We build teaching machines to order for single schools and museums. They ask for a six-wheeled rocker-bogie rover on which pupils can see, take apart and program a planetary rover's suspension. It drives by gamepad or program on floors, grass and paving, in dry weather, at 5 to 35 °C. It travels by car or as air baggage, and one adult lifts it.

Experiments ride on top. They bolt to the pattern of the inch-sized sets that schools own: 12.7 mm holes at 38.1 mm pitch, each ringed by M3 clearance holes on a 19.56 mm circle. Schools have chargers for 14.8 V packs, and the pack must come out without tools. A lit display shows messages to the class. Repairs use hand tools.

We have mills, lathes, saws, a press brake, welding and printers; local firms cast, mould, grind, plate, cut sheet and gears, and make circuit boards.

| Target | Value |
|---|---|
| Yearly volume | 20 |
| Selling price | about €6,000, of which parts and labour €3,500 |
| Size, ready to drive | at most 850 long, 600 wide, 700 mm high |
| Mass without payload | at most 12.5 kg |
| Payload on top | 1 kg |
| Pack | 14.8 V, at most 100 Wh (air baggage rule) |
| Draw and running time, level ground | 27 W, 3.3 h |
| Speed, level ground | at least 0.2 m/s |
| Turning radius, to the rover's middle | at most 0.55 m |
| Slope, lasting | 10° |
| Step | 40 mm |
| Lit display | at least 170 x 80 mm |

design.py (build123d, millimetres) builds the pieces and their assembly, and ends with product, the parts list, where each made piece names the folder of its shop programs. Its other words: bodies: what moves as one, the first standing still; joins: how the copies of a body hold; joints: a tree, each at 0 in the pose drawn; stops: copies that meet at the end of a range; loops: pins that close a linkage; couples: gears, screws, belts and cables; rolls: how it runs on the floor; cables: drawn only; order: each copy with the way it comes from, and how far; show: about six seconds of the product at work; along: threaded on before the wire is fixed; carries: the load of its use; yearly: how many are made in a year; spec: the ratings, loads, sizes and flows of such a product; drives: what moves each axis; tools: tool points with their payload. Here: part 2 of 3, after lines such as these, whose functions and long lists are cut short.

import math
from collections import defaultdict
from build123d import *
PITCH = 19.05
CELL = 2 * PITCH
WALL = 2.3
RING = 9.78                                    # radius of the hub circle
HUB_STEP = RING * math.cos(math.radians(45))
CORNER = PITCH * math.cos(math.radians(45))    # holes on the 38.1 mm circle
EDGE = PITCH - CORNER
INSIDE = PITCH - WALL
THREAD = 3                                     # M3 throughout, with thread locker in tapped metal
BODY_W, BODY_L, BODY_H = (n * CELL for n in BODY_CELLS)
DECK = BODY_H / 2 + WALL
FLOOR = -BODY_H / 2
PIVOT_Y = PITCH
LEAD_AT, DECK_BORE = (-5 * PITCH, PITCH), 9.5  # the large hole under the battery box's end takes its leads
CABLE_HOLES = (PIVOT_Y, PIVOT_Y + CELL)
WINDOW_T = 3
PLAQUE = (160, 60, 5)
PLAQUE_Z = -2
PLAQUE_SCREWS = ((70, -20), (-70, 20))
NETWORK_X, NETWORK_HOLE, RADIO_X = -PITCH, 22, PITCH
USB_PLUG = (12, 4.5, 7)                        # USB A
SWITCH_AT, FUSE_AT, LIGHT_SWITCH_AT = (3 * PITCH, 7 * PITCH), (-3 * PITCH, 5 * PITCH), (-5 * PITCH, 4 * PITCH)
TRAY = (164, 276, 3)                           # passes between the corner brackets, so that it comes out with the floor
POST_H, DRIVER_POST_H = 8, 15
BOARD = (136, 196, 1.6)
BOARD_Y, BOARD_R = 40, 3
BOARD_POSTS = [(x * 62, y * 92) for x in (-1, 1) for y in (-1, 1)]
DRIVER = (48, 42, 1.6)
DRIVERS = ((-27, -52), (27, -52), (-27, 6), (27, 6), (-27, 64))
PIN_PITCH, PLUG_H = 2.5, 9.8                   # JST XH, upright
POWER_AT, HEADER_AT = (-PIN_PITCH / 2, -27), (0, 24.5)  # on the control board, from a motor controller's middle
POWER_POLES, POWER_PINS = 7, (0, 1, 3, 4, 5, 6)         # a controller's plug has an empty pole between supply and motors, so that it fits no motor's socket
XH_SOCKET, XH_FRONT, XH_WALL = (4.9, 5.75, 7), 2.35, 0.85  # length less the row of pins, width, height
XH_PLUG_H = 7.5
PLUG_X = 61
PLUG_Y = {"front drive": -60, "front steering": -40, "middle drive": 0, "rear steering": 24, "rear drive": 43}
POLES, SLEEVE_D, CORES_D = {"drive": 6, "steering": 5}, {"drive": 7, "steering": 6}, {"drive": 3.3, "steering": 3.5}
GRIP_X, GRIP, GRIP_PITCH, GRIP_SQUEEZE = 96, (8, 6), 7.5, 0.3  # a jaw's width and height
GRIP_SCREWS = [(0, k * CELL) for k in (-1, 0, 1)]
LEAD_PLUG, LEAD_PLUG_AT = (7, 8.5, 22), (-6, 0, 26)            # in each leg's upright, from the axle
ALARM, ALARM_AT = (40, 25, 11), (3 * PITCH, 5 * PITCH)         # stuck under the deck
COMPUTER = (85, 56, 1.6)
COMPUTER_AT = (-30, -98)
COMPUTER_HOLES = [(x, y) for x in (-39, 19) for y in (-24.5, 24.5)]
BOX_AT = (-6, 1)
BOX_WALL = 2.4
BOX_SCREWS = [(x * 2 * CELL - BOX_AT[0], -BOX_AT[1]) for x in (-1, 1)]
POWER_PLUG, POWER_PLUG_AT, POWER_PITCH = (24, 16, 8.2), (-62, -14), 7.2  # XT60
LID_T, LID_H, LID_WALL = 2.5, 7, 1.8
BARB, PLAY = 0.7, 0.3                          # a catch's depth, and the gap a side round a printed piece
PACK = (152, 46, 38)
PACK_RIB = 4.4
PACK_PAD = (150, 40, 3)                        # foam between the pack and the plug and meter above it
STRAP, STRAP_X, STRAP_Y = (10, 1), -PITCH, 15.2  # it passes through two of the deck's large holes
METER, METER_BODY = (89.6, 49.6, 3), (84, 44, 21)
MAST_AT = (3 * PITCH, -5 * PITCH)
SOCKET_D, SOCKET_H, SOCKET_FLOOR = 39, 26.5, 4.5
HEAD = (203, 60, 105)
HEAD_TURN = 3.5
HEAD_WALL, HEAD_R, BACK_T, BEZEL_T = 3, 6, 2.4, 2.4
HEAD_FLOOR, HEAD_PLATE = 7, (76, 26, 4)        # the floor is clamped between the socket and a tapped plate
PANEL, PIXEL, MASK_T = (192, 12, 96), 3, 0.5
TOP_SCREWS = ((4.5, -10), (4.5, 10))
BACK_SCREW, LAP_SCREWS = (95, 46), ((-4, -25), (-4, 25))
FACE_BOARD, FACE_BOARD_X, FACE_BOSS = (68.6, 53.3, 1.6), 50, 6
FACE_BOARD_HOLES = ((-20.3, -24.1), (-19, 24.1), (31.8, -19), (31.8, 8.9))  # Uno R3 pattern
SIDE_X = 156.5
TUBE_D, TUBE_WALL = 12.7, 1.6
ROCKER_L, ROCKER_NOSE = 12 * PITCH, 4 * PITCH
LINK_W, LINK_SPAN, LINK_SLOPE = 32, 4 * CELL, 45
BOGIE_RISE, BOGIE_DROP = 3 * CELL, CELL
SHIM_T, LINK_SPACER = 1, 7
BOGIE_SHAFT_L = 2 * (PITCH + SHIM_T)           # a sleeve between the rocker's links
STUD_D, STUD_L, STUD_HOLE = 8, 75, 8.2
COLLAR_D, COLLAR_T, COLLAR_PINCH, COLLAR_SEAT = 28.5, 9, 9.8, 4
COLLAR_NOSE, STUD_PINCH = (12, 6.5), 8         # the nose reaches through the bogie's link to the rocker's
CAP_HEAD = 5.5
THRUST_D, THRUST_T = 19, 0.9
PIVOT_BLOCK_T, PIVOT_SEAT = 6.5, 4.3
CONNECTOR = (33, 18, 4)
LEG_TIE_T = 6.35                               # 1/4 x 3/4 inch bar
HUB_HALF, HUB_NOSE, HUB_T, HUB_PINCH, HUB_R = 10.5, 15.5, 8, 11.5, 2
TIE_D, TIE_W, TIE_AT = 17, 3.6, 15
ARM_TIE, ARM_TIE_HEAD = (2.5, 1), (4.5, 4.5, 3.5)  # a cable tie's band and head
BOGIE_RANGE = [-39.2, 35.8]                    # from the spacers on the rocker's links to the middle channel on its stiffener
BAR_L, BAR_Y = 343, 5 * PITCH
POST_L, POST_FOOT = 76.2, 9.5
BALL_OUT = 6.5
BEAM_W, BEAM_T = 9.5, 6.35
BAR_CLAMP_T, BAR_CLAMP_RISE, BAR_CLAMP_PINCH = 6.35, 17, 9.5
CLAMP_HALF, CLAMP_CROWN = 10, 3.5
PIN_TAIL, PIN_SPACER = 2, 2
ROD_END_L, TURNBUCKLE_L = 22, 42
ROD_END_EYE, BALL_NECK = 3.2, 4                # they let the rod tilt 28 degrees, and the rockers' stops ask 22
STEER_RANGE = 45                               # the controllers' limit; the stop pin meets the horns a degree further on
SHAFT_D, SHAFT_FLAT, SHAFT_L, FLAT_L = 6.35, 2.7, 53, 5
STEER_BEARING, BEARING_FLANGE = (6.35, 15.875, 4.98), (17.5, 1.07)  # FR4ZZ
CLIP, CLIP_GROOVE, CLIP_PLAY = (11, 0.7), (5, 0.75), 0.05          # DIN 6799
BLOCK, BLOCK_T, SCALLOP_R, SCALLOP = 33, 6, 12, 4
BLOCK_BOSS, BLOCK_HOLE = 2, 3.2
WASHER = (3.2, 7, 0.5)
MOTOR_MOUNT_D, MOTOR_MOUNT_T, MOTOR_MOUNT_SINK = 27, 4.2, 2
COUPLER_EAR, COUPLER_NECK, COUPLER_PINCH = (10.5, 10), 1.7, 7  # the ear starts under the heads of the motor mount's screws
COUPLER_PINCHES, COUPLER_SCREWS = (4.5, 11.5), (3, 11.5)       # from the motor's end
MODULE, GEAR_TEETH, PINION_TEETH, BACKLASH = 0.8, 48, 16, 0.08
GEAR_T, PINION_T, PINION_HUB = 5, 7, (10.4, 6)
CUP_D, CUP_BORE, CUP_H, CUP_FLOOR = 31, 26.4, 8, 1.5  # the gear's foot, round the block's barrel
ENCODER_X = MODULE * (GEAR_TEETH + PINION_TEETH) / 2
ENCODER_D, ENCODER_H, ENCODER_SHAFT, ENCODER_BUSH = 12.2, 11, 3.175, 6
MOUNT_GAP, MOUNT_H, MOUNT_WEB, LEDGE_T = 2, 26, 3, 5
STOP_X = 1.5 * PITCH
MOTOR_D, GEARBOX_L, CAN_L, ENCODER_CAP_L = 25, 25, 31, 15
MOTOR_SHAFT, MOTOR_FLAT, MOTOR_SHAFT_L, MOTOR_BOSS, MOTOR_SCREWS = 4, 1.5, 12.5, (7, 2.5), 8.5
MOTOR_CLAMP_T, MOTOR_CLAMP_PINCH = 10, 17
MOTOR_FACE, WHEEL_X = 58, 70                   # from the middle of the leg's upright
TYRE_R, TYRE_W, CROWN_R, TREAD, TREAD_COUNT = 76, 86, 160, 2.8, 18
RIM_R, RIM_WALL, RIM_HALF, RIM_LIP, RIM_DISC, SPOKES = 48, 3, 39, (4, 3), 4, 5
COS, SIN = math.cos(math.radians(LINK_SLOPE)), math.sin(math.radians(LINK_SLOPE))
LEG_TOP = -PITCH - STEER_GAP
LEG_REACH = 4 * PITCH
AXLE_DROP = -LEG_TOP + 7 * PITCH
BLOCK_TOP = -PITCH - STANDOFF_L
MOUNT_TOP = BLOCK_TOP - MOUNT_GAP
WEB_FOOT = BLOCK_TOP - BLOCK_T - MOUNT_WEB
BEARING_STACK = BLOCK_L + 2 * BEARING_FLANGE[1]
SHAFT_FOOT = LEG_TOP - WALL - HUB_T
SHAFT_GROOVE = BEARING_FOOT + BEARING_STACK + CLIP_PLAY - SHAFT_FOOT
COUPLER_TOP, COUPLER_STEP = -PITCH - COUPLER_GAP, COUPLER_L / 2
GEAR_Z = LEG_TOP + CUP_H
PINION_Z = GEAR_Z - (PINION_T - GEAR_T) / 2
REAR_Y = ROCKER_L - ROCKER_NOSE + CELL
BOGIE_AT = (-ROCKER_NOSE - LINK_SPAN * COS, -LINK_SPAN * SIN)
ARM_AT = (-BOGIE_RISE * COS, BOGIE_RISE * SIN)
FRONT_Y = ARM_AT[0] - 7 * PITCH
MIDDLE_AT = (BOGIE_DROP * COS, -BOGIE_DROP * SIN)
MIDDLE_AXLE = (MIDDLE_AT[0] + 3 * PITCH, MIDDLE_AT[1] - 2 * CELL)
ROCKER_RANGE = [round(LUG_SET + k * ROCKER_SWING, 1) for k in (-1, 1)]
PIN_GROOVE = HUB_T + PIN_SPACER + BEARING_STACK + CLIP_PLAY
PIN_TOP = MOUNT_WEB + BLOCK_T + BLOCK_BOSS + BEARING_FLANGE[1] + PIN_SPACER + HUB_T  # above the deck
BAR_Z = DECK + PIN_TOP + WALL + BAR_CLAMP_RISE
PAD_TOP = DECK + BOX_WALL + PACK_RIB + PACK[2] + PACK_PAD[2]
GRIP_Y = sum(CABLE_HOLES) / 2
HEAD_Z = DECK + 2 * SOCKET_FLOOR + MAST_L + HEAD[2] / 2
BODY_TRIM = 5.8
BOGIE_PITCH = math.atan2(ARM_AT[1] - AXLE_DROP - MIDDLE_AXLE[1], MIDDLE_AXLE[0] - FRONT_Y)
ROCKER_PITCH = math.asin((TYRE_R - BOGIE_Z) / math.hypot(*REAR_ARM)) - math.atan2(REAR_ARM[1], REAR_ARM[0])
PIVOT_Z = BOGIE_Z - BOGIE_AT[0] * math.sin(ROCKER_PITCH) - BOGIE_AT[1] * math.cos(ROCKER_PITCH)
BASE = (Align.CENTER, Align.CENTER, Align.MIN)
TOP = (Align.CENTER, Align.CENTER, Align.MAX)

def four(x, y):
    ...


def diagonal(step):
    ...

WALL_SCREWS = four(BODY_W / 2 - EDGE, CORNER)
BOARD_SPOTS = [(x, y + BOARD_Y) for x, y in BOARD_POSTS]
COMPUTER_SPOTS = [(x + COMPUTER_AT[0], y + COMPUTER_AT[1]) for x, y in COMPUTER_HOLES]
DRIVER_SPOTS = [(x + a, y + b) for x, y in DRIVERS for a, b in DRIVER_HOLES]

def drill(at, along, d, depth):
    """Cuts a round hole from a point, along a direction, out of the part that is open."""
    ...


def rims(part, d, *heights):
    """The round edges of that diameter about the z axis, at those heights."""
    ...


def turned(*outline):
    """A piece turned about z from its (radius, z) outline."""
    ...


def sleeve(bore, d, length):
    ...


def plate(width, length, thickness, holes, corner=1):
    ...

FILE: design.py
# Bought parts, modelled to their outer sizes

TREAD_BLOCKS = (  # one side of one pitch: (across, along)
    ((0.5, 12), (1.8, 4), (4, -4), (8, -10.5), (11.4, -13), (10.7, -7.5), (7, -2.2), (8.6, -2), (9.8, 1.5), (4.8, 6.7)),
    ((16.7, -14), (22, -17.3), (22.5, -14.3), (16.7, -10.7)),
    ((16.5, -5.5), (21, -7.6), (17.7, 2.3), (12.6, 5.5), (12.6, 2.5), (15.6, 0), (14.2, -0.6)),
    ((23.4, -8.7), (28.6, -12), (30, -9.6), (27.6, -4.4), (24.8, -2), (26.2, -1.4), (24.8, 2), (20.4, 4.6)),
    ((30, 1), (38, -5.5), (38.5, -0.5), (33, 4.6), (34.2, 1.2), (32, 2.6)),
)


def tyre_section(grow):
    """The carcass, or with a negative growth the room inside it."""
    half, bead, crown = TYRE_W / 2 + grow, RIM_HALF - RIM_LIP[1] + grow, TYRE_R - TREAD + grow
    shoulder = crown - (half - 5) ** 2 / (2 * CROWN_R)
    with BuildSketch(Plane.XZ) as section:
        with BuildLine():
            Polyline((RIM_R + RIM_LIP[0] + 0.2, bead), (RIM_R, bead), (RIM_R, -bead), (RIM_R + RIM_LIP[0] + 0.2, -bead))
            ThreePointArc((shoulder, -half + 5), (crown, 0), (shoulder, half - 5))
            for side in (-1, 1):
                ThreePointArc((RIM_R + RIM_LIP[0] + 0.2, side * bead), (61, side * half), (shoulder, side * (half - 5)))
        make_face()
    return section.sketch


def make_tyre():
    kite = ((0, -7.5), (1.6, -5.5), (0, 2), (-1.6, -5.5))
    with BuildPart() as lugs:
        for outline in [kite] + [[(side * a, t) for a, t in block] for block in TREAD_BLOCKS for side in (-1, 1)]:
            across, along = (sum(v) / len(outline) for v in zip(*outline))
            lean = math.asin(across / CROWN_R)
            sag = CROWN_R * (1 - math.cos(lean)) + max(t - along for _, t in outline) ** 2 / (2 * TYRE_R)
            top = Plane((TYRE_R - sag, 0, across), x_dir=(0, 1, 0), z_dir=(math.cos(lean), 0, math.sin(lean)))
            with BuildSketch(Rot(0, 0, math.degrees(along / TYRE_R)) * top.location):
                Polygon(*[(t - along, a - across) for a, t in outline][::1 if across > 0 else -1], align=None)
            extrude(amount=TREAD + 2, dir=-top.z_dir.rotate(Axis.Z, math.degrees(along / TYRE_R)))
    with BuildPart() as tyre:
        revolve(tyre_section(0), Axis.Z)
        add([lugs.part.transformed((0, 0, 360 * k / TREAD_COUNT)) for k in range(TREAD_COUNT)])
        revolve(tyre_section(-3), Axis.Z, mode=Mode.SUBTRACT)
    return tyre.part


def make_tyre_foam():
    with BuildPart() as foam:
        revolve(tyre_section(-3), Axis.Z)
    return foam.part


def gearmotor(encoder):
    """Face at z = 0, shaft toward +z."""
    with BuildPart() as motor:
        Cylinder(MOTOR_D / 2, GEARBOX_L, align=TOP)
        Cylinder(MOTOR_D / 2 - 0.3, GEARBOX_L + CAN_L, align=TOP)
        Cylinder(MOTOR_BOSS[0] / 2, MOTOR_BOSS[1], align=BASE)
        if encoder:
            with Locations((0, 0, -GEARBOX_L - CAN_L)):
                Cylinder(MOTOR_D / 2, ENCODER_CAP_L, align=TOP)
        drill((0, 0, -8), (0, 0, 1), MOTOR_SHAFT + 0.06, 20)
        for x in (-MOTOR_SCREWS, MOTOR_SCREWS):
            drill((x, 0, 0), (0, 0, -1), THREAD, 6)
    return motor.part


def motor_shaft():
    with BuildPart() as shaft:
        with Locations((0, 0, -7.9)):
            Cylinder(MOTOR_SHAFT / 2, MOTOR_SHAFT_L + 7.9, align=BASE)
        with Locations((0, MOTOR_FLAT, MOTOR_BOSS[1] + 0.5)):
            Box(MOTOR_SHAFT, MOTOR_SHAFT, MOTOR_SHAFT_L, align=(Align.CENTER, Align.MIN, Align.MIN), mode=Mode.SUBTRACT)
    return shaft.part


def encoder_case():
    with BuildPart() as case:
        Cylinder(ENCODER_D / 2, ENCODER_H, align=BASE)
        Cylinder(ENCODER_BUSH / 2, LEDGE_T + 4, align=TOP)
        with Locations((0, 0, ENCODER_H)):
            Box(3.5, 7, 3, align=BASE)
        drill((0, 0, 0), (0, 0, -1), ENCODER_SHAFT + 0.06, 20)
    return case.part


def encoder_shaft():
    with BuildPart() as shaft:
        Cylinder(ENCODER_SHAFT / 2, MOUNT_TOP - PINION_Z - 0.1, align=BASE)
    return shaft.part


def inner_ring(bore, outside, width):
    return sleeve(bore, bore + 2, width)


def outer_ring(bore, outside, width, flange=None):
    shield, ring = bore / 2 + 1.05, outside / 2 - 1.1
    edge = [(flange[0] / 2, 0), (flange[0] / 2, flange[1]), (outside / 2, flange[1])] if flange else [(outside / 2, 0)]
    return turned((shield, 0.3), (ring, 0.3), (ring, 0), *edge, (outside / 2, width), (ring, width), (ring, width - 0.3), (shield, width - 0.3))


def shaft_clip():
    """DIN 6799, open toward +x."""
    with BuildPart() as clip:
        add(sleeve(CLIP_GROOVE[0], *CLIP))
        Box(CLIP[0], 4.1, CLIP[1], align=(Align.MIN, Align.CENTER, Align.MIN), mode=Mode.SUBTRACT)
    return clip.part


def stud():
    with BuildPart() as rod:
        Cylinder(STUD_D / 2, STUD_L, align=TOP)
        chamfer(rims(rod, STUD_D, -STUD_L), 0.6)
    return rod.part


def socket_screw(head, d, length, key, top):
    with BuildPart() as screw:
        add(turned((0, -length), (d / 2 - 0.35, -length), (d / 2, 0.35 - length), (d / 2, 0), *head, (0, top)))
        with BuildSketch(Plane.XY.offset(top)):
            RegularPolygon(key / 2, 6, major_radius=False)
        extrude(amount=-1.1, mode=Mode.SUBTRACT)
    return screw.part


def button_screw(length, d=THREAD):
    """ISO 7380."""
    r, h = (2.85, 1.65) if d == THREAD else (2.35, 1.5)
    with BuildPart() as screw:
        with BuildSketch(Plane.XZ):
            with BuildLine():
                Polyline((0.45 * r, h), (0, h), (0, -length), (d / 2 - 0.35, -length), (d / 2, 0.35 - length), (d / 2, 0), (r, 0), (r, 0.25))
                RadiusArc((r, 0.25), (0.45 * r, h), -r)
            make_face()
        revolve(axis=Axis.Z)
        with BuildSketch(Plane.XY.offset(h)):
            RegularPolygon(d / 3, 6, major_radius=False)
        extrude(amount=-1.1, mode=Mode.SUBTRACT)
    return screw.part


def cap_screw(length):
    """ISO 4762 M3."""
    return socket_screw([(CAP_HEAD / 2, 0), (CAP_HEAD / 2, 2.7), (2.5, 3)], THREAD, length, 2.5, 3)


def set_screw(length, d=THREAD):
    """ISO 4026."""
    return socket_screw([], d, length, d / 2, 0)


def hexagon(flats, bore, height, collar=0):
    with BuildPart() as nut:
        with BuildSketch():
            RegularPolygon(flats / 2, 6, major_radius=False)
        extrude(amount=height)
        if collar:
            Cylinder(flats / 2 - 0.2, height + collar, align=BASE)
        drill((0, 0, 0), (0, 0, 1), bore, height + collar)
    return nut.part


def rod_end():
    """Eye about z, shank along +x."""
    with BuildPart() as end:
        Cylinder(4.6, ROD_END_EYE)
        with Locations(Plane.YZ):
            Cylinder(ROD_END_EYE / 2 - 0.05, 9, align=BASE)
        with Locations(Plane.YZ.offset(7)):
            Cone(ROD_END_EYE / 2 - 0.05, 3, 4, align=BASE)
        with Locations(Plane.YZ.offset(11)):
            Cylinder(3, ROD_END_L - 11, align=BASE)
        Sphere(3.53, mode=Mode.SUBTRACT)
        drill((ROD_END_L, 0, 0), (-1, 0, 0), THREAD, 11)
    return end.part


def rod_end_ball():
    with BuildPart() as ball:
        Sphere(3.5)
        Cylinder(BALL_NECK / 2, TUBE_D)
        drill((0, 0, -TUBE_D), (0, 0, 1), THREAD + 0.1, 2 * TUBE_D)
    return ball.part


def turnbuckle(length):
    """Its +z end has a left-hand thread."""
    with BuildPart() as rod:
        Cylinder(THREAD / 2, length)
        with BuildSketch():
            RegularPolygon(2.2, 6, major_radius=False)
        extrude(amount=4, both=True)
    return rod.part


def grommet(bore, hole):
    bore, hole, lip = bore / 2, hole / 2, hole / 2 + 1
    return turned((bore, -1), (lip, -1), (lip, 0), (hole, 0), (hole, WALL), (lip, WALL), (lip, WALL + 1), (bore, WALL + 1))


def module(size, holes, hole, *parts):
    """A bought circuit board with its larger parts: (x, y, length, width, height)."""
    with BuildPart() as board:
        add(plate(*size, [(x, y, hole) for x, y in holes], corner=2))
        for x, y, *room in parts:
            with Locations((x, y, size[2])):
                Box(*room, align=BASE)
    return board.part


def led_panel():
    """Its lamps face -z."""
    with BuildPart() as panel:
        Box(PANEL[0], PANEL[2], PANEL[1] - MASK_T, align=BASE)
        with Locations((0, 0, 4)):
            Box(PANEL[0] - 8, PANEL[2] - 8, PANEL[1], align=BASE, mode=Mode.SUBTRACT)
        with Locations((-30, 0, 4)):  # HUB75 socket
            Box(9, 28, 7, align=BASE)
    return panel.part


def panel_mask():
    with BuildPart() as mask:
        lamps = [Wire.make_polygon([((i - 31.5) * PIXEL + a, (j - 15.5) * PIXEL + b) for a, b in ((-1, -1), (1, -1), (1, 1), (-1, 1))])
                 for i in range(64) for j in range(32)]
        extrude(Face(Wire.make_rect(PANEL[0], PANEL[2]), lamps), amount=MASK_T, dir=(0, 0, -1), clean=False)
    return mask.part


def battery_pack():
    with BuildPart() as pack:
        Box(*PACK, align=BASE)
        fillet(pack.edges().filter_by(Axis.X), 3)
    return pack.part


def battery_pad():
    with BuildPart() as pad:
        Box(*PACK_PAD, align=BASE)
    return pad.part


def power_plug():
    with BuildPart() as plug:
        Box(*POWER_PLUG, align=BASE)
        chamfer(plug.edges().filter_by(Axis.X).group_by(Axis.Y)[0], 2)
    return plug.part


def battery_strap():
    """Round the pack, its pad and the deck, whose top is z = 0."""
    sides = [[(k * STRAP_Y, -WALL), (k * STRAP_Y, 0), (BOX_AT[1] + k * PACK[1] / 2, BOX_WALL + PACK_RIB), (BOX_AT[1] + k * PACK[1] / 2, PAD_TOP - DECK)] for k in (1, -1)]
    with BuildPart() as strap:
        with BuildSketch(Plane.YZ) as loop:
            Polygon(*sides[0], *sides[1][::-1], align=None)
            fillet(loop.vertices().group_by(Axis.Y)[-1], 3)
            inside = loop.face()
            offset(amount=STRAP[1])
            add(inside, mode=Mode.SUBTRACT)
        extrude(amount=STRAP[0] / 2, both=True)
    return strap.part


def cell_alarm():
    with BuildPart() as alarm:
        Box(*ALARM, align=TOP)
        for x in (-6, 6):
            drill((x, 0, -ALARM[2]), (0, 0, 1), 2, 2)
    return alarm.part


def xh_body(poles):
    """Length and width of a JST XH socket, and the middle of it from the middle of its row of pins."""
    return XH_SOCKET[0] + (poles - 1) * PIN_PITCH, XH_SOCKET[1], XH_FRONT - XH_SOCKET[1] / 2


def xh_socket(poles):
    length, width, middle = xh_body(poles)
    with BuildPart() as socket:
        with Locations((0, middle, 0)):
            Box(length, width, XH_SOCKET[2], align=BASE)
        with Locations((0, middle, PLUG_H - XH_PLUG_H)):
            Box(length - 2 * XH_WALL - 0.04, width - 2 * XH_WALL - 0.04, XH_PLUG_H, align=BASE, mode=Mode.SUBTRACT)
    return socket.part


def xh_plug(poles):
    length, width, middle = xh_body(poles)
    with BuildPart() as plug:
        with Locations((0, middle, PLUG_H)):
            Box(length - 2 * XH_WALL, width - 2 * XH_WALL, XH_PLUG_H, align=TOP)
            Box(length, width, 0.8, align=TOP)
    return plug.part


def lead_plug():
    with BuildPart() as plug:
        Box(*LEAD_PLUG, align=BASE)
        chamfer(plug.edges().filter_by(Axis.Z).group_by(Axis.X)[0], 1)
    return plug.part


def cable_tie():
    with BuildPart() as tie:
        add(sleeve(TIE_D, TIE_D + 2, TIE_W))
        with Locations((0, TIE_D / 2 + 2.5, 0)):
            Box(5, 4.5, TIE_W, align=BASE)
    return tie.part


def arm_tie():
    """Round the two front sleeves, which lie on the web at z = 0, and through two of its holes. It keeps the loop's flexing off the motors' leads."""
    (width, band), across, high = ARM_TIE, sum(SLEEVE_D.values()) - GRIP_SQUEEZE, SLEEVE_D["drive"]
    with BuildPart() as tie:
        with BuildSketch(Plane.XZ):
            with Locations((0, (high - WALL) / 2)):
                RectangleRounded(across + 2 * band, high + WALL + 2 * band, 2 * band)
                RectangleRounded(across, high + WALL, band, mode=Mode.SUBTRACT)
        extrude(amount=width / 2, both=True)
        with Locations((0, 0, high)):
            Box(*ARM_TIE_HEAD, align=BASE)
    return tie.part


def panel_meter():
    with BuildPart() as meter:
        Box(*METER, align=BASE)
        chamfer(meter.faces().sort_by(Axis.Z)[-1].edges(), 1.2)
        Box(*METER_BODY, align=TOP)
        with Locations((-3, 0, METER[2])):
            Box(51, 30, 1.5, align=TOP, mode=Mode.SUBTRACT)
        drill((34, 0, METER[2]), (0, 0, -1), 4, 1.5)
        with BuildSketch(Plane.XZ):
            Polygon((METER_BODY[0] / 2, -LID_T - 6), (METER_BODY[0] / 2 + PLAY + BARB, -LID_T), (METER_BODY[0] / 2, -LID_T), align=None)
            mirror(about=Plane.YZ)
        extrude(amount=6, both=True)
    return meter.part


def main_switch():
    """Panel face at z = 0."""
    with BuildPart() as switch:
        Cylinder(6, 7, align=BASE)
        Cylinder(6, WALL, align=TOP)
        with Locations((0, 0, -WALL)):
            Box(16, 29, 18, align=TOP)
        with Locations(*[(0, y, -WALL - 18) for y in (-10, 10)]):
            Box(6.3, 0.8, 8, align=TOP)
        with Locations(Location((0, 0, 5), (0, 11, 0))):
            Cone(1.6, 2.4, 17, align=BASE)
    return switch.part


def light_switch():
    with BuildPart() as switch:
        add(turned((0, -WALL), (3, -WALL), (3, 5), (1.35, 5), (1.6, 13.5), (1, 14.7), (0, 14.7)))
        with Locations((0, 0, -WALL)):
            Box(13, 8, 10, align=TOP)
            Box(10, 0.8, 15, align=TOP)
    return switch.part


def fuse_holder():
    return turned((0, -32), (2, -32), (2, -26), (5, -26), (5, -12), (6, -12), (6, 0), (7.2, 0), (7.2, 2), (6.5, 2), (6.5, 8), (5.7, 9), (0, 9))


def network_socket():
    """RJ45; its face is at z = 0."""
    with BuildPart() as socket:
        with BuildSketch():
            RectangleRounded(20, 18, 2)
            SlotCenterToCenter(2 * CORNER, 9)
        extrude(amount=-8)
        Box(20, 18, 30, align=TOP)
        with Locations((0, -1.5, 0)):
            Box(11.9, 7, 14, align=TOP, mode=Mode.SUBTRACT)
        with Locations((0, 3, 0)):
            Box(5, 3, 14, align=TOP, mode=Mode.SUBTRACT)
        for x in (-CORNER, CORNER):
            drill((x, 0, 0), (0, 0, -1), THREAD, 6)
    return socket.part


def usb_socket():
    """USB A, on a short lead."""
    with BuildPart() as socket:
        add(turned((0, -14), (4, -14), (6, -8), (6, 0), (8, 0), (8, 8), (0, 8)))
        with Locations((0, 0, 8)):
            Box(USB_PLUG[0] - 0.04, USB_PLUG[1] - 0.04, USB_PLUG[2], align=TOP, mode=Mode.SUBTRACT)
    return socket.part


def radio_stick():
    with BuildPart() as stick:
        Box(14.5, 7, 11, align=BASE)
        fillet(stick.edges().filter_by(Axis.Z), 1.5)
        Box(*USB_PLUG, align=TOP)
    return stick.part


def light_strip():
    with BuildPart() as strip:
        Box(125, 2, PLAQUE[2], align=(Align.CENTER, Align.MAX, Align.MIN))
    return strip.part


# Where each copy stands, what it moves with, and the order in which it goes in

X, Y, Z = Vector(1, 0, 0), Vector(0, 1, 0), Vector(0, 0, 1)
places, bodies = defaultdict(list), defaultdict(list)
joins, joints, loops, couples, stops, drives, wheels, cables, order = ([] for _ in range(9))


def at(x=0, y=0, z=0, up=Z, along=None):
    """A place whose z axis points up and whose x axis points along."""
    return Location(Plane((x, y, z), x_dir=along or (Y if abs(up.X) > 0.9 else X), z_dir=up))


def point(frame, *xyz):
    return [round(v, 4) for v in (frame * Pos(*xyz)).position]


def way(frame, direction):
    return [round(v, 6) for v in (frame * Pos(direction)).position - frame.position]

class Group:
    """Copies that are put together on the bench. Directions are the piece's own: a screw or nut comes from its +z."""

    def __init__(self, name, body):
        self.name, self.body, self.steps = name, body, []

    def step(self, names, frame, come, travel):
        if isinstance(come, list):
            self.steps.append({"put": names, "path": [way(frame, move) for move in come]})
        elif self.steps:
            self.steps.append({"put": names, "from": way(frame, come), "travel": travel})
        else:
            self.steps.append({"put": names})

    def copy(self, piece, place, body=None):
        places[piece].append(place)
        name = f"{piece}-{len(places[piece])}"
        bodies[body or self.body].append(name)
        return name

    def put(self, piece, place, come=Z, travel=40, join=None):
        name = self.copy(piece, place)
        self.step([name], place, come, travel)
        if join:
            joins.append([name, *join])
        return name

    def unit(self, place, *parts, come=Z, travel=40):
        """The parts of one bought unit: (piece, body) or (piece, body, place in the unit)."""
        names = [self.copy(piece, place * shift[0] if shift else place, body) for piece, body, *shift in parts]
        self.step(names, place, come, travel)
        return names

    def pattern(self, piece, face, spots, come=Z, travel=30):
        """Like copies at several spots of one face, in one step."""
        names = [self.copy(piece, face * Pos(x, y, 0)) for x, y in spots]
        self.step(names, face, come, travel)
        return names

    def fit(self, group, frame, come=Z, travel=60):
        order.append({"group": group.name, "steps": group.steps})
        self.step(["@" + group.name], frame, come, travel)


def joint(name, on, moves, frame, axis, **more):
    joints.append({"name": name, "type": "hinge", "on": on, "moves": moves, "at": point(frame, 0, 0, 0), "axis": way(frame, axis), **more})


def flipped(frame, z=0):
    """The underside of a face, that far above the frame."""
    return frame * at(0, 0, z, up=-Z)


def splice(group, frame, row):
    """One row of screws of a connector; the frame lies on the channel's outer face, at the butt joint."""
    group.pattern("Button screw 6", frame, [(x, row * EDGE) for x in (-CORNER, CORNER)])


def connector(group, frame, row):
    """A connector behind that face, slid in through the channel's end or side, and screwed on by one row."""
    group.put("Connector", frame * Pos(0, 0, -WALL - CONNECTOR[2]), come=-row * Y)
    splice(group, frame, row)


def tighten_hub(group, hub, set_screw=None):
    group.put("Cap screw 20", hub * at(HUB_PINCH, HUB_HALF, HUB_T / 2, up=Y))
    if set_screw:
        flat, length = set_screw
        group.put(f"Set screw {length}", hub * at(0, flat + length, HUB_T / 2, up=Y), travel=20)


def pinch_collar(group, place, pinch=COLLAR_PINCH):
    group.put("Cap screw 12", place * at(pinch, COLLAR_SEAT, COLLAR_T / 2, up=Y), travel=25)


def collar(group, place, shaft, travel=40, turn=0):
    place = place * Rot(0, 0, turn)
    group.put("Collar", place, travel=travel, join=(shaft, "clamp"))
    pinch_collar(group, place)


def melt_in(group, piece, face, spots):
    # The knurled brass inserts go in hot, and the plastic flows round them
    joins.extend([insert, piece, "press"] for insert in group.pattern("Insert", face, spots))


def pivot_block(name, body, place, turning):
    """A block with its ball bearing pressed in; the shaft slides into the inner ring."""
    group = Group(name, body)
    block = group.put("Pivot block", place)
    outer, _ = group.unit(place * Pos(0, 0, PIVOT_BLOCK_T - PIVOT_SEAT), ("Pivot bearing outer ring", body), ("Pivot bearing inner ring", turning), travel=15)
    joins.append([outer, block, "press"])
    return group


def bearing_block(name, body, place, turning, piece, shaft_at, groove):
    """A block with its two bearings and their shaft, which hangs in them by its clip. Gives the group and the shaft."""
    group, axle = Group(name, body), Group(name + " shaft", turning)
    clip_at = shaft_at * Pos(0, 0, groove)
    far, near = flipped(clip_at, -CLIP_PLAY), clip_at * Pos(0, 0, -CLIP_PLAY - BEARING_STACK)
    block = group.put("Bearing block", place)

    def press_in(seat):
        outer, _ = group.unit(seat, ("Steering bearing outer ring", body), ("Steering bearing inner ring", turning), come=-Z, travel=25)
        joins.append([outer, block, "press"])

    shaft = axle.put(piece, shaft_at)
    axle.put("Shaft clip", clip_at, come=-X, travel=15, join=(shaft, "snap"))
    press_in(far)
    group.fit(axle, shaft_at)
    group.body = turning
    group.put("Bearing spacer", near * Pos(0, 0, STEER_BEARING[2]), come=-Z, travel=45)
    group.body = body
    press_in(near)
    return group, shaft


def leg_foot(name, body, axle, side, upright):
    """Foot channel with the drive motor, and the upright on it. The wheel lies toward the axle frame's +x."""
    drive = Group(name + " drive", body)
    clamp_at = axle * at(CELL + CORNER - MOTOR_CLAMP_T / 2, up=X, along=Z)
    clamp = drive.put("Motor clamp", clamp_at)
    motor = drive.unit(axle * at(MOTOR_FACE, up=X, along=Z), ("Drive motor", body), ("Drive motor shaft", name + " wheel"), travel=80)
    joins.append([clamp, motor[0], "clamp"])
    drive.put("Cap screw 20", clamp_at * at(MOTOR_CLAMP_PINCH, CLAMP_HALF, MOTOR_CLAMP_T / 2, up=Y))
    leg = Group(name + " leg", body)
    leg.put("Short channel", axle)
    leg.fit(drive, axle)
    leg.pattern("Button screw 8", flipped(axle, -PITCH), [(CELL + CORNER, y) for y in (-CORNER, CORNER)])
    faces = [axle * at(0, y * PITCH, PITCH, up=y * Y, along=-y * X) for y in (-1, 1)]
    for face in faces:
        connector(leg, face, -1)
    leg.put(upright, axle * at(0, 0, CELL, up=X, along=Z), come=X)
    for face in faces:
        splice(leg, face, 1)
    leg.put("Lead plug", axle * Pos(*LEAD_PLUG_AT), come=X, travel=30)
    joint(name + " wheel", body, name + " wheel", axle * Pos(WHEEL_X, 0, 0), side * X)
    drives.append({"joint": name + " wheel", "by": motor, "rated": 0.39, "peak": 1.27, "speed": 198, "brake": False})  # peak is the stall torque
    return leg, motor[1]


def mount_wheel(leg, name, axle, side, shaft):
    leg.body, body = name + " wheel", leg.body
    hub_at = axle * at(WHEEL_X - HUB_T, up=X, along=Z)
    leg.put("Wheel hub", hub_at, join=(shaft, "clamp"))
    tighten_hub(leg, hub_at, (MOTOR_FLAT, 8))
    wheel = Group(name + " wheel", leg.body)
    rim_at = axle * at(WHEEL_X, up=X, along=Z)
    rim = wheel.put("Rim", rim_at)
    tyre, _ = wheel.unit(axle * at(WHEEL_X, up=side * X, along=-Z), ("Tyre", None), ("Tyre foam", None), travel=100)
    joins.append([tyre, rim, "glue"])
    leg.fit(wheel, rim_at, travel=100)
    leg.pattern("Button screw 10", rim_at * Pos(0, 0, RIM_DISC), four(HUB_STEP, HUB_STEP), travel=60)
    wheels.append([name + " wheel", tyre])
    leg.body = body


def corner_leg(name, frame, side, hub_at):
    """The steered leg with its wheel, hub and gear; the frame lies on the steering axis, with x outboard."""
    body, axle = name + " leg", frame * Pos(-LEG_REACH, 0, -AXLE_DROP)
    head = Group(name + " leg top", body)
    head.put("Leg channel", frame * at(0, 0, LEG_TOP - PITCH, up=-Z, along=-X))
    hub = head.put("Shaft hub", hub_at, come=-Z)
    gear = head.put("Steering gear", frame * Pos(0, 0, GEAR_Z))
    # The four screws are tightened with a length of the shaft's bar through gear and hub, which keeps the two in line.
    head.pattern("Button screw 10", frame * Pos(0, 0, LEG_TOP + CUP_FLOOR), four(HUB_STEP, HUB_STEP))
    head.put("Round standoff", frame * Pos(-STOP_X, 0, LEG_TOP))
    head.put("Button screw 8", flipped(frame, LEG_TOP - WALL) * Pos(-STOP_X, 0, 0), travel=50)
    leg, motor_shaft = leg_foot(name, body, axle, side, "Short channel")
    faces = [axle * at(0, y * PITCH, 5 * PITCH, up=y * Y, along=-y * X) for y in (-1, 1)]
    for face in faces:
        connector(leg, face, -1)
    leg.fit(head, frame)
    for face in faces:
        splice(leg, face, 1)
    mount_wheel(leg, name, axle, side, motor_shaft)
    return leg, hub, gear


def corner(name, body, frame, side, nose):
    """Steering channel, motor, bearings, encoder and leg; the channel's free end lies toward nose * y."""
    leg_body, pinion_body = name + " leg", name + " pinion"
    drive = Group(name + " steering motor", body)
    mount_at = frame * at(0, 0, MOTOR_MOUNT_T - INSIDE, up=-Z, along=Y)
    motor = drive.unit(mount_at, ("Steering motor", body), ("Steering motor shaft", leg_body))
    drive.put("Motor mount", mount_at)
    drive.pattern("Button screw 6", mount_at * Pos(0, 0, MOTOR_MOUNT_T - MOTOR_MOUNT_SINK), [(-MOTOR_SCREWS, 0), (MOTOR_SCREWS, 0)])

    shaft_at = frame * at(0, 0, SHAFT_FOOT, along=-Y)
    housing, shaft = bearing_block(name + " bearings", body, flipped(frame, BLOCK_TOP + BLOCK_BOSS), leg_body, "Steering shaft", shaft_at, SHAFT_GROOVE)
    sensor = Group(name + " encoder mount", body)
    mount = sensor.put("Encoder mount left" if nose > 0 else "Encoder mount right", frame)
    for spacer in sensor.pattern("Mount spacer", frame * Pos(0, 0, WEB_FOOT), four(CORNER, CORNER)):
        joins.append([spacer, mount, "press"])  # the block's flange and the washers then shut the mount in
    housing.fit(sensor, frame, come=-Z, travel=50)
    housing.pattern("Round standoff", frame * Pos(0, 0, BLOCK_TOP), four(CORNER, CORNER))
    housing.pattern("Washer", flipped(frame, WEB_FOOT), four(CORNER, CORNER), travel=40)
    housing.pattern("Button screw 16", flipped(frame, WEB_FOOT - WASHER[2]), four(CORNER, CORNER), travel=40)

    # The motor is centred by its mount's spigot. The block takes its place from the shaft in the coupler, and only then is screwed tight.
    unit = Group(name + " corner", body)
    unit.put("Short channel", frame * at(along=-nose * Y))
    unit.fit(drive, frame, travel=70)
    unit.pattern("Button screw 6", flipped(frame, -PITCH), diagonal(HUB_STEP))
    coupler_at = frame * at(0, 0, COUPLER_TOP, up=-Z, along=-nose * Y)
    unit.body = leg_body
    coupler = unit.put("Coupler", coupler_at, travel=20, join=(motor[1], "clamp"))
    unit.fit(housing, frame, come=-Z, travel=40)
    joins.append([coupler, shaft, "clamp"])
    unit.pattern("Cap screw 10", coupler_at * at(COUPLER_PINCH, COUPLER_EAR[1] / 2, 0, up=Y), [(0, -z) for z in COUPLER_PINCHES], travel=25)
    for flat, z in zip((MOTOR_FLAT, SHAFT_FLAT), COUPLER_SCREWS):
        unit.put("Set screw 4", frame * at(flat + 4, 0, COUPLER_TOP - z, up=X), travel=25)
    unit.body = body
    unit.pattern("Button screw 8", frame * Pos(0, 0, -INSIDE), four(CORNER, CORNER), travel=50)

    encoder_at = frame * Pos(ENCODER_X, 0, MOUNT_TOP)
    unit.unit(encoder_at, ("Encoder", body), ("Encoder shaft", pinion_body, Pos(0, 0, PINION_Z - MOUNT_TOP)), travel=90)
    unit.put("Small panel nut", flipped(encoder_at, -LEDGE_T) * Rot(0, 0, 30))
    unit.body = pinion_body
    pinion_at = frame * at(ENCODER_X, 0, PINION_Z) * Rot(0, 0, -90 + 180 / PINION_TEETH)
    pinion = unit.put("Encoder pinion", pinion_at, come=-Z)
    unit.put("Pinion set screw", pinion_at * at(0, ENCODER_SHAFT / 2 + 3, PINION_T + PINION_HUB[1] / 2, up=Y))
    leg, hub, gear = corner_leg(name, frame, side, shaft_at)
    unit.fit(leg, frame, come=-Z)
    joins.append([hub, shaft, "clamp"])
    unit.body = leg_body
    tighten_hub(unit, shaft_at, (SHAFT_FLAT, 6))
    unit.body = body
    faces = [frame * at(x * PITCH, -nose * 3 * PITCH, 0, up=x * X, along=x * nose * Z) for x in (-1, 1)]
    for face in faces:
        connector(unit, face, -1)

    joint(name + " steering", body, leg_body, frame * Pos(0, 0, BLOCK_TOP), Z, range=[-STEER_RANGE, STEER_RANGE])
    joint(pinion_body, body, pinion_body, encoder_at, Z)
    couples.append({"follows": pinion_body, "drive": name + " steering", "ratio": -GEAR_TEETH / PINION_TEETH, "between": [pinion, gear]})
    drives.append({"joint": name + " steering", "by": motor, "rated": 0.39, "peak": 0.78, "speed": 276, "brake": False})  # peak at the current limit
    return unit, faces


def fit_corner(group, name, frame, side, nose):
    """Butts a steering unit to the end of a rocker or bogie arm, and snaps its cap on."""
    unit, faces = corner(name, group.body, frame, side, nose)
    seat = unit.steps[0]["put"][0]
    group.fit(unit, frame, come=nose * Y)
    for face in faces:
        splice(group, face, 1)
    group.put("Motor cap", frame * Rot(0, 0, 90 - 90 * nose), travel=70, join=(seat, "snap"))


def loaded_link(name, body, link_at, seats, packing):
    """A link with all its screws through it, and their spacers or shims threaded on; a seat is (station, spots). Also gives the link and the packing."""
    group, packed = Group(name, body), []
    link = group.put("Flat link", link_at)
    spots = [(station + x, y) for station, pattern in seats for x, y in pattern]
    if packing == SHIM_T:
        group.pattern("Button screw 10", link_at * Pos(0, 0, WALL), spots)
        packed = group.pattern("Link shim", link_at * Pos(0, 0, -SHIM_T), [(station, 0) for station, _ in seats], come=-Z)
    else:
        group.pattern("Button screw 16", link_at * Pos(0, 0, WALL), spots)
        packed = group.pattern("Link spacer", link_at * Pos(0, 0, -LINK_SPACER), spots, come=-Z)
    return group, link, packed


def link_nuts(group, link_at, seat, packing, open_side):
    """The nuts go in through the channel's open side."""
    station, spots = seat
    inner = link_at * Pos(station, 0, -packing - WALL) * Rot(180, 0, 0)
    for x, y in spots:
        place = inner * Pos(x, -y, 0)
        group.steps.append({"put": [group.copy("Lock nut", place)], "path": [way(place, 6 * Z), [40 * v for v in open_side]]})


SQUARE, CROSS = four(HUB_STEP, HUB_STEP), [(RING, 0), (0, RING), (-RING, 0), (0, -RING)]
DOWN, UNDER = Vector(0, -COS, -SIN), Vector(0, SIN, -COS)      # along and across the rocker's links
RISE, OVER = Vector(0, -COS, SIN), Vector(0, SIN, COS)         # along and across the bogie's links
ROCKER = Location((0, 0, PIVOT_Z), (math.degrees(ROCKER_PITCH), 0, 0))
BOGIE = ROCKER * Pos(0, *BOGIE_AT) * Rot(math.degrees(BOGIE_PITCH - ROCKER_PITCH), 0, 0)
BODY = ROCKER * Rot(BODY_TRIM, 0, 0) * Pos(0, -PIVOT_Y, 0)
HEAD_AT = BODY * Pos(*MAST_AT, HEAD_Z) * Rot(0, 0, HEAD_TURN)
SIDES = {1: "left", -1: "right"}
POST_BALL = POST_FOOT + POST_L + BALL_OUT
BAR_BALL = BAR_L / 2 + BALL_OUT


def outboard(frame, side, y, z=0):
    return frame * Pos(side * SIDE_X, y, z) * Rot(0, 0, 90 - 90 * side)


def bogie(side):
    """Gives the group, and the two copies that its swing ends on."""
    name, frame = SIDES[side] + " bogie", BOGIE * Pos(side * SIDE_X, 0, 0)
    group, spine, spine_at = Group(name, name), Group(name + " spine", name), frame * at(up=OVER, along=RISE)
    spine.put("Bogie channel", spine_at)
    for k in (-1, 1):
        place = frame * at(k * (INSIDE - PIVOT_BLOCK_T), up=k * X, along=(k * X).cross(OVER))
        spine.fit(pivot_block(f"{name} block {k + 2}", name, place, SIDES[side] + " rocker"), frame, come=OVER, travel=45)
    spine.body = SIDES[side] + " rocker"
    spine.put("Bogie shaft", frame * at(-BOGIE_SHAFT_L / 2, up=X), travel=50)  # it lines the two blocks up before they are screwed tight
    spine.body = name
    spine.pattern("Button screw 6", flipped(spine_at, -PITCH), four(EDGE, CORNER))
    spine.body = SIDES[side] + " rocker"
    for k in (-1, 1):
        spine.put("Thrust washer", frame * at(k * (PITCH + (SHIM_T - THRUST_T) / 2), up=k * X, along=DOWN), travel=10)
    seats, open_sides = ((BOGIE_RISE - CELL, diagonal(HUB_STEP)), (0, CROSS), (LINK_SPAN, CROSS)), (OVER, Z, -Z)
    spacers = []
    for k in (-1, 1):
        link_at = frame * at(k * (PITCH + LINK_SPACER), *ARM_AT, up=k * X, along=-RISE)
        link, _, packed = loaded_link(f"{name} link {k + 2}", name, link_at, seats, LINK_SPACER)
        group.fit(link, link_at, travel=30)
        spacers += packed
        if k < 0:
            group.fit(spine, frame, come=X)
            group.put("Arm channel", frame * at(0, *ARM_AT, along=-Y), come=Y)
            channel_above = group.put("Middle channel", frame * at(0, *MIDDLE_AT, up=-Z, along=Y), come=Y)
        for seat, open_side in zip(seats, open_sides):
            link_nuts(group, link_at, seat, LINK_SPACER, way(frame, open_side))
    middle, axle = SIDES[side] + " middle", outboard(BOGIE, side, *MIDDLE_AXLE)
    leg, motor_shaft = leg_foot(middle, name, axle, side, "Stub channel")
    inner, outer = (axle * at(k * PITCH, 0, 3 * PITCH, up=k * X, along=k * Y) for k in (-1, 1))
    connector(leg, inner, -1)
    leg.put("Leg tie", outer * Pos(0, 0, -WALL - LEG_TIE_T), travel=20)
    for k in (-1, 1):
        leg.put("Button screw 8", axle * at(CORNER, k * PITCH, 3 * PITCH - EDGE, up=k * Y))
    group.fit(leg, frame, come=-Z)
    splice(group, inner, 1)
    group.pattern("Button screw 8", outer, [(-CORNER, EDGE), (CORNER, EDGE)])
    mount_wheel(group, middle, axle, side, motor_shaft)
    fit_corner(group, SIDES[side] + " front", outboard(BOGIE, side, FRONT_Y, ARM_AT[1]), side, -side)
    return group, spacers[1], channel_above


def rocker(side, stop):
    name, frame = SIDES[side] + " rocker", ROCKER * Pos(side * SIDE_X, 0, 0)
    group = Group(name, name)
    group.put("Rocker channel", frame * at(0, -ROCKER_NOSE, 0, up=-Z, along=Y))
    hub_at = frame * at(0, 0, PITCH, along=-Y)
    hub = group.put("Tube hub", hub_at)
    group.pattern("Button screw 8", flipped(frame, INSIDE), SQUARE, travel=50)
    for k in (-1, 1):
        group.fit(pivot_block(f"{name} block {k + 2}", name, frame * at(k * (INSIDE - PIVOT_BLOCK_T), up=k * X), "body"), frame, come=-Z, travel=45)
    group.pattern("Button screw 8", frame * at(side * PITCH, up=side * X), four(CORNER, CORNER))  # tightened once the cross tube has lined the blocks up
    group.pattern("Button screw 8", frame * at(-side * PITCH, 0, CORNER, up=-side * X), [(-CORNER, 0), (CORNER, 0)])
    heads = group.pattern("Cap screw 8", frame * at(-side * PITCH, 0, -CORNER, up=-side * X), [(CORNER, 0), (-CORNER, 0)])
    stops.extend({"joint": name, "at": angle, "between": [screw, stop]} for angle, screw in zip(ROCKER_RANGE, heads))
    group.put("Rocker post", frame * at(0, 0, POST_FOOT, along=Y), join=(hub, "clamp"))
    tighten_hub(group, hub_at)
    fork = [frame * at(k * TUBE_D / 2, 0, POST_BALL - 2 * RING, up=k * X, along=Z) for k in (-side, side)]
    for place in fork:
        group.put("Five-hole bar", place)
    bolts = [(RING, 0), (0, 0)]
    group.pattern("Button screw 30", fork[0] * Pos(0, 0, BEAM_T), bolts, travel=40)
    group.pattern("Lock nut", fork[1] * Pos(0, 0, BEAM_T), bolts)

    seats, open_sides = ((0, CROSS), (CELL, diagonal(HUB_STEP)), (2 * CELL, diagonal(HUB_STEP))), (-Z, UNDER, UNDER)
    cheeks = []
    for k in (-1, 1):
        link_at = frame * at(k * (PITCH + SHIM_T), -ROCKER_NOSE, 0, up=k * X, along=DOWN)
        link, cheek, _ = loaded_link(f"{name} link {k + 2}", name, link_at, seats, SHIM_T)
        group.fit(link, link_at, travel=30)
        cheeks.append(cheek)
        if k < 0:
            stiffener = group.put("Short channel", frame * Pos(0, -ROCKER_NOSE, 0) * Pos(DOWN * CELL) * at(up=UNDER, along=DOWN), come=-Y)
        for seat, open_side in zip(seats, open_sides):
            link_nuts(group, link_at, seat, SHIM_T, way(frame, open_side))
    fit_corner(group, SIDES[side] + " rear", outboard(ROCKER, side, REAR_Y), side, side)

    # The two collars clamp both links to the bogie's sleeve, so that only the bearings turn
    pivot = frame * Pos(0, *BOGIE_AT)
    carriage, spacer, middle = bogie(side)
    group.fit(carriage, frame, come=DOWN)
    group.put("Bogie stud", pivot * at(side * STUD_L / 2, up=side * X), travel=90)
    for k in (-1, 1):
        collar_at = pivot * at(k * (BOGIE_SHAFT_L / 2 + WALL + COLLAR_NOSE[1]), up=k * X, along=k * Y) * Rot(0, 0, k * 30)
        group.put("Bogie collar", collar_at, travel=20)
        pinch_collar(group, collar_at, STUD_PINCH)
    for angle, pair in zip(BOGIE_RANGE, ([cheeks[0], spacer], [stiffener, middle])):
        stops.append({"joint": SIDES[side] + " bogie", "at": angle, "between": pair})
    joint(SIDES[side] + " bogie", name, SIDES[side] + " bogie", pivot, X, range=BOGIE_RANGE, holds_by="load", lifted=True)
    joint(name, "body", name, frame, X, range=ROCKER_RANGE, holds_by="load", lifted=True)
    return group, fork


def tie_rod(rover, side, fork):
    """The turnbuckle from a rocker's post to the end of the differential bar."""
    name, rocker_body = SIDES[side] + " tie rod", SIDES[side] + " rocker"
    balls = [ROCKER * at(side * SIDE_X, 0, POST_BALL, up=X), BODY * at(side * BAR_BALL, BAR_Y, BAR_Z)]
    run = (balls[1].position - balls[0].position).normalized()
    group = Group(name, name)
    middle = Location(Plane((balls[0].position + balls[1].position) / 2, z_dir=run))
    group.put("Turnbuckle", middle)
    for ball, toward, carrier, hand in zip(balls, (run, -run), (rocker_body, "differential"), ("", " LH")):
        bolt = Vector(way(ball, Z))
        eye = Location(Plane(ball.position, x_dir=toward, z_dir=bolt - toward * bolt.dot(toward)))
        group.put("Jam nut" + hand, eye * at(ROD_END_L, up=X), come=-Z, travel=25)
        group.unit(eye, ("Rod end" + hand, name), ("Rod end ball" + hand, carrier, eye.inverse() * ball), come=-X, travel=25)
    rover.fit(group, ROCKER)
    rover.body = rocker_body
    rover.put("Button screw 30", fork[0] * Pos(2 * RING, 0, BEAM_T))
    rover.put("Lock nut", fork[1] * Pos(2 * RING, 0, BEAM_T), travel=15)
    rover.body = "differential"
    beam = BODY * at(side * (BAR_BALL - 2 * RING), BAR_Y, BAR_Z + TUBE_D / 2, along=side * X)
    rover.put("Five-hole bar", beam)
    rover.put("Button screw 30", flipped(beam, -TUBE_D - BEAM_T) * Pos(2 * RING, 0, 0), travel=32)
    rover.pattern("Lock nut", beam * Pos(0, 0, BEAM_T), [(k * RING, 0) for k in range(3)])
    rover.body = "body"
    joints.append({"name": name, "type": "ball", "on": rocker_body, "moves": name, "at": point(balls[0], 0, 0, 0), "axis": list(run)})
    loops.append({"between": [name, "differential"], "type": "ball", "at": point(balls[1], 0, 0, 0), "axis": way(BODY, Z)})


def differential(deck):
    foot = BODY * Pos(0, BAR_Y, DECK)
    top, flange = foot * Pos(0, 0, PIN_TOP), foot * Pos(0, 0, MOUNT_WEB + BLOCK_T)
    hub_at = top * at(0, 0, -HUB_T, along=Y)
    pivot, pin = bearing_block("differential pivot", "body", flipped(flange, BLOCK_BOSS), "differential", "Pivot pin", top * at(up=-Z, along=-Y), PIN_GROOVE)
    pivot.body = "differential"
    pivot.put("Pin spacer", hub_at * Pos(0, 0, -PIN_SPACER))
    deck.pattern("Mount spacer", foot, four(CORNER, CORNER))
    deck.fit(pivot, foot)
    deck.pattern("Cap screw 16", flange, four(CORNER, CORNER))
    deck.pattern("Lock nut", flipped(foot, -WALL), four(CORNER, CORNER))

    bar = Group("differential bar", "differential")
    bar.put("Pivot plate", top)
    seats = [BODY * at(k * CORNER - BAR_CLAMP_T / 2, BAR_Y, BAR_Z, up=X, along=Z) for k in (-1, 1)]
    clamps = [bar.put("Bar clamp", place, come=X) for place in seats]
    bar.pattern("Button screw 8", flipped(top), four(CORNER, HUB_STEP))
    bar.put("Shaft hub", hub_at, come=-Z, join=(pin, "clamp"))
    bar.pattern("Button screw 8", top * Pos(0, 0, WALL), SQUARE, travel=40)
    tube = bar.put("Differential bar", BODY * at(-BAR_L / 2, BAR_Y, BAR_Z, up=X), travel=220)
    for clamp, place in zip(clamps, seats):
        joins.append([clamp, tube, "clamp"])
        bar.put("Cap screw 16", place * at(BAR_CLAMP_PINCH, CLAMP_HALF, BAR_CLAMP_T / 2, up=Y))
    for side in SIDES:
        beam = BODY * at(side * (BAR_BALL - 2 * RING), BAR_Y, BAR_Z - TUBE_D / 2, up=-Z, along=side * X)
        bar.put("Five-hole bar", beam)
        bar.pattern("Button screw 30", beam * Pos(0, 0, BEAM_T), [(0, 0), (RING, 0)], travel=40)
    deck.fit(bar, foot)
    deck.body = "differential"
    tighten_hub(deck, hub_at, (SHAFT_FLAT, 6))
    deck.body = "body"
    joint("differential", "body", "differential", foot * Pos(0, 0, BLOCK_T), Z)


def mast_socket(group, name, place, screw):
    """A socket with the grommet for the head's leads in its floor, and its four screws."""
    foot = Group(name, "body")
    socket = foot.put("Mast socket", place)
    foot.put("Small grommet", place, come=-Z)
    group.fit(foot, place, travel=40)
    group.pattern(screw, place * Pos(0, 0, SOCKET_FLOOR), SQUARE, travel=40)
    return socket


def head():
    depth, height = HEAD[1:]
    group, left = Group("head", "body"), Group("head left", "body")
    rear = HEAD_AT * at(0, depth / 2 - BACK_T, 0, up=Y)
    for half, side in ((group, -1), (left, 1)):
        shell = half.put("Head " + SIDES[side], HEAD_AT)
        melt_in(half, shell, rear, [(side * BACK_SCREW[0], k * BACK_SCREW[1]) for k in (-1, 1)])
        if side < 0:
            melt_in(half, shell, HEAD_AT * Pos(0, 0, height / 2 - HEAD_WALL), TOP_SCREWS)
    group.unit(HEAD_AT * at(0, BEZEL_T + MASK_T - depth / 2, 0, up=Y), ("LED panel", None), ("LED mask", None), come=X, travel=110)
    group.fit(left, HEAD_AT, come=X, travel=110)
    group.pattern("Button screw 6", HEAD_AT * Pos(0, 0, height / 2), TOP_SCREWS)
    socket_at = HEAD_AT * at(0, 0, -height / 2, up=-Z, along=Y)
    group.put("Head plate", HEAD_AT * Pos(0, 0, HEAD_FLOOR - height / 2), come=Y, travel=60)
    socket = mast_socket(group, "neck", socket_at, "Button screw 16")
    back, outer = Group("head back", "body"), HEAD_AT * at(0, depth / 2, 0, up=-Y)
    cover = back.put("Back left", outer)
    lap = [(x, -y) for x, y in LAP_SCREWS]
    bosses = outer * Pos(FACE_BOARD_X, 0, BACK_T + FACE_BOSS)
    melt_in(back, cover, flipped(outer, BACK_T), lap)
    melt_in(back, cover, bosses, FACE_BOARD_HOLES)
    back.put("Panel driver", bosses)
    back.pattern("Button screw 6", bosses * Pos(0, 0, FACE_BOARD[2]), FACE_BOARD_HOLES)
    back.put("Back right", outer, come=-Z)
    back.pattern("Button screw 6", flipped(outer), lap)
    group.fit(back, HEAD_AT, come=Y)
    group.pattern("Button screw 6", flipped(outer), four(*BACK_SCREW))
    return group, socket, socket_at


def deck_group():
    deck, top = Group("deck", "body"), BODY * Pos(0, 0, DECK)
    sheet = deck.put("Deck", top * Pos(0, 0, -WALL))
    deck.put("Cell alarm", top * Pos(*ALARM_AT, -WALL), come=-Z, join=(sheet, "glue"))
    deck.put("Main switch", top * Pos(*SWITCH_AT, 0), come=-Z)
    deck.put("Panel nut", top * Pos(*SWITCH_AT, 0))
    deck.put("Fuse holder", top * Pos(*FUSE_AT, 0))
    deck.put("Panel nut", flipped(top * Pos(*FUSE_AT, 0), -WALL))
    deck.put("Light switch", top * Pos(*LIGHT_SWITCH_AT, 0), come=-Z)
    deck.put("Small panel nut", top * Pos(*LIGHT_SWITCH_AT, 0))
    deck.put("Deck grommet", top * Pos(*LEAD_AT, -WALL))
    differential(deck)
    box_at = top * Pos(*BOX_AT, 0)
    deck.put("Battery box", box_at)
    deck.pattern("Button screw 10", box_at * Pos(0, 0, BOX_WALL), BOX_SCREWS, travel=80)
    deck.pattern("Lock nut", flipped(box_at, -WALL), [(x, -y) for x, y in BOX_SCREWS])
    socket_at = top * at(*MAST_AT, 0, along=Y)
    socket = mast_socket(deck, "mast foot", socket_at, "Button screw 12")
    deck.pattern("Lock nut", flipped(socket_at, -WALL), SQUARE)
    return deck, socket, socket_at, box_at


def standoffs(group, face, spots, below, post, screw="Button screw 6"):
    group.pattern(post, face, spots)
    group.pattern(screw, flipped(face, -below), [(x, -y) for x, y in spots])


TRAY_AT = BODY * Pos(0, 0, FLOOR + POST_H)
BOARD_AT = TRAY_AT * Pos(0, BOARD_Y, TRAY[2] + POST_H)
COMPUTER_PLACE = TRAY_AT * Pos(*COMPUTER_AT, TRAY[2] + POST_H)


def kind_of(plug):
    return plug.split()[1]


def plug_in(group, socket, place, poles):
    group.put(f"Plug {poles}", place, travel=15, join=(socket, "press"))  # held by its contacts' springs and its friction lock


def electronics():
    """Gives the tray, and the motors' sockets on it."""
    board, face = Group("control board", "body"), BOARD_AT * Pos(0, 0, BOARD[2])
    bare = board.put("Control board", BOARD_AT)

    def socket(place, poles):
        return board.put(f"Socket {poles}", place, travel=15, join=(bare, "solder")), place, poles

    motors = [socket(face * Pos(side * PLUG_X, y, 0) * Rot(0, 0, 90 * side), POLES[kind_of(plug)]) for side in SIDES for plug, y in PLUG_Y.items()]
    controllers = [socket(face * Pos(x, y, 0) * Pos(*POWER_AT, 0), POWER_POLES) for x, y in DRIVERS]
    standoffs(board, face, DRIVER_SPOTS, BOARD[2], "Standoff 15")
    for x, y in DRIVERS:
        board.put("Motor controller", face * Pos(x, y, DRIVER_POST_H))
    board.pattern("Button screw 6", face * Pos(0, 0, DRIVER_POST_H + DRIVER[2]), DRIVER_SPOTS)
    for seat in controllers:
        plug_in(board, *seat)
    tray, top = Group("tray", "body"), TRAY_AT * Pos(0, 0, TRAY[2])
    tray.put("Tray", TRAY_AT)
    standoffs(tray, top, BOARD_SPOTS, TRAY[2], "Standoff 8")
    standoffs(tray, top, COMPUTER_SPOTS, TRAY[2], "Small standoff", "Small screw")
    tray.put("Computer", COMPUTER_PLACE)
    tray.pattern("Small screw", COMPUTER_PLACE * Pos(0, 0, COMPUTER[2]), COMPUTER_HOLES)
    tray.fit(board, BODY)
    tray.pattern("Button screw 6", face, BOARD_POSTS)
    return tray, motors


def grip_at(side):
    return BODY * at(side * GRIP_X, GRIP_Y, -CELL, along=side * X)

def side_wall(side):
    wall = Group(SIDES[side] + " wall", "body")
    plate_at = BODY * at(side * (BODY_W + WALL) / 2 - WALL / 2, up=X)
    outer = BODY * at(side * (BODY_W / 2 + WALL), up=side * X, along=side * Y)
    wall.put("Side wall", plate_at)
    for y in CABLE_HOLES:
        wall.put("Grommet", plate_at * Pos(y, -CELL, 0))
    grip, legs = Group(SIDES[side] + " cord grip", "body"), [(-CELL, 0), (CELL, 0)]
    base, feet = grip.put("Cord grip base", grip_at(side)), grip_at(side) * at(BODY_W / 2 - GRIP_X, up=X)
    melt_in(grip, base, grip_at(side), GRIP_SCREWS)
    melt_in(grip, base, feet, legs)
    wall.fit(grip, feet, come=-Z)
    wall.pattern("Button screw 6", feet * Pos(0, 0, WALL), legs)
    for end, level in four(1, 1):
        y = end * (BODY_L / 2 - PITCH)
        wall.put("Corner bracket", BODY * at(side * BODY_W / 2, y, level * BODY_H / 2, up=-level * Z, along=-side * level * Y), come=Y)
        wall.pattern("Button screw 6", outer * Pos(side * y, level * CELL, 0), diagonal(HUB_STEP))
    for end in (-1, 1):
        y = end * (BODY_L / 2 - EDGE)
        wall.put("Side mount", BODY * at(side * (BODY_W / 2 - EDGE), y, 0, up=Y, along=Z), come=-side * Y)
        wall.pattern("Button screw 8", outer, [(side * y, -EDGE), (side * y, EDGE)])
    hub_at = BODY * at(side * BODY_W / 2, PIVOT_Y, 0, up=-side * X, along=-side * Y)
    hub = wall.put("Tube hub", hub_at)
    wall.pattern("Button screw 8", outer * Pos(side * PIVOT_Y, 0, 0), SQUARE)
    return wall, hub, hub_at


def end_walls(rover):
    front, face = Group("front wall", "body"), BODY * at(0, -BODY_L / 2, 0, up=-Y)
    front.put("Front wall", face)
    front.put("Network socket", face * Pos(NETWORK_X, EDGE, 0), come=-Z)
    front.pattern("Button screw 6", face * Pos(NETWORK_X, EDGE, WALL), [(-CORNER, 0), (CORNER, 0)])
    socket = front.put("USB socket", face * Pos(RADIO_X, 0, WALL))
    front.put("Panel nut", flipped(face * Pos(RADIO_X, 0, 0)))
    front.put("Radio stick", face * Pos(RADIO_X, 0, WALL + 8), join=(socket, "press"))  # plugged in, and held by the socket's springs
    rover.fit(front, face)
    rover.pattern("Button screw 8", face * Pos(0, 0, WALL), WALL_SCREWS)
    rear, face = Group("rear window", "body"), BODY * at(0, BODY_L / 2 + WINDOW_T, 0, up=-Y)
    rear.put("Rear window", face)
    plaque_at = face * Pos(0, PLAQUE_Z, WINDOW_T)
    plaque = rear.put("Plaque", plaque_at)
    rear.pattern("Button screw 12", flipped(plaque_at, -WINDOW_T), [(x, -y) for x, y in PLAQUE_SCREWS])
    rear.pattern("Lock nut", plaque_at * Pos(0, 0, PLAQUE[2]), PLAQUE_SCREWS)
    rear.put("Light strip", plaque_at * Pos(0, -PLAQUE[1] / 2, 0), join=(plaque, "glue"))
    rover.fit(rear, face, come=-Z)
    rover.pattern("Button screw 8", flipped(face), WALL_SCREWS)
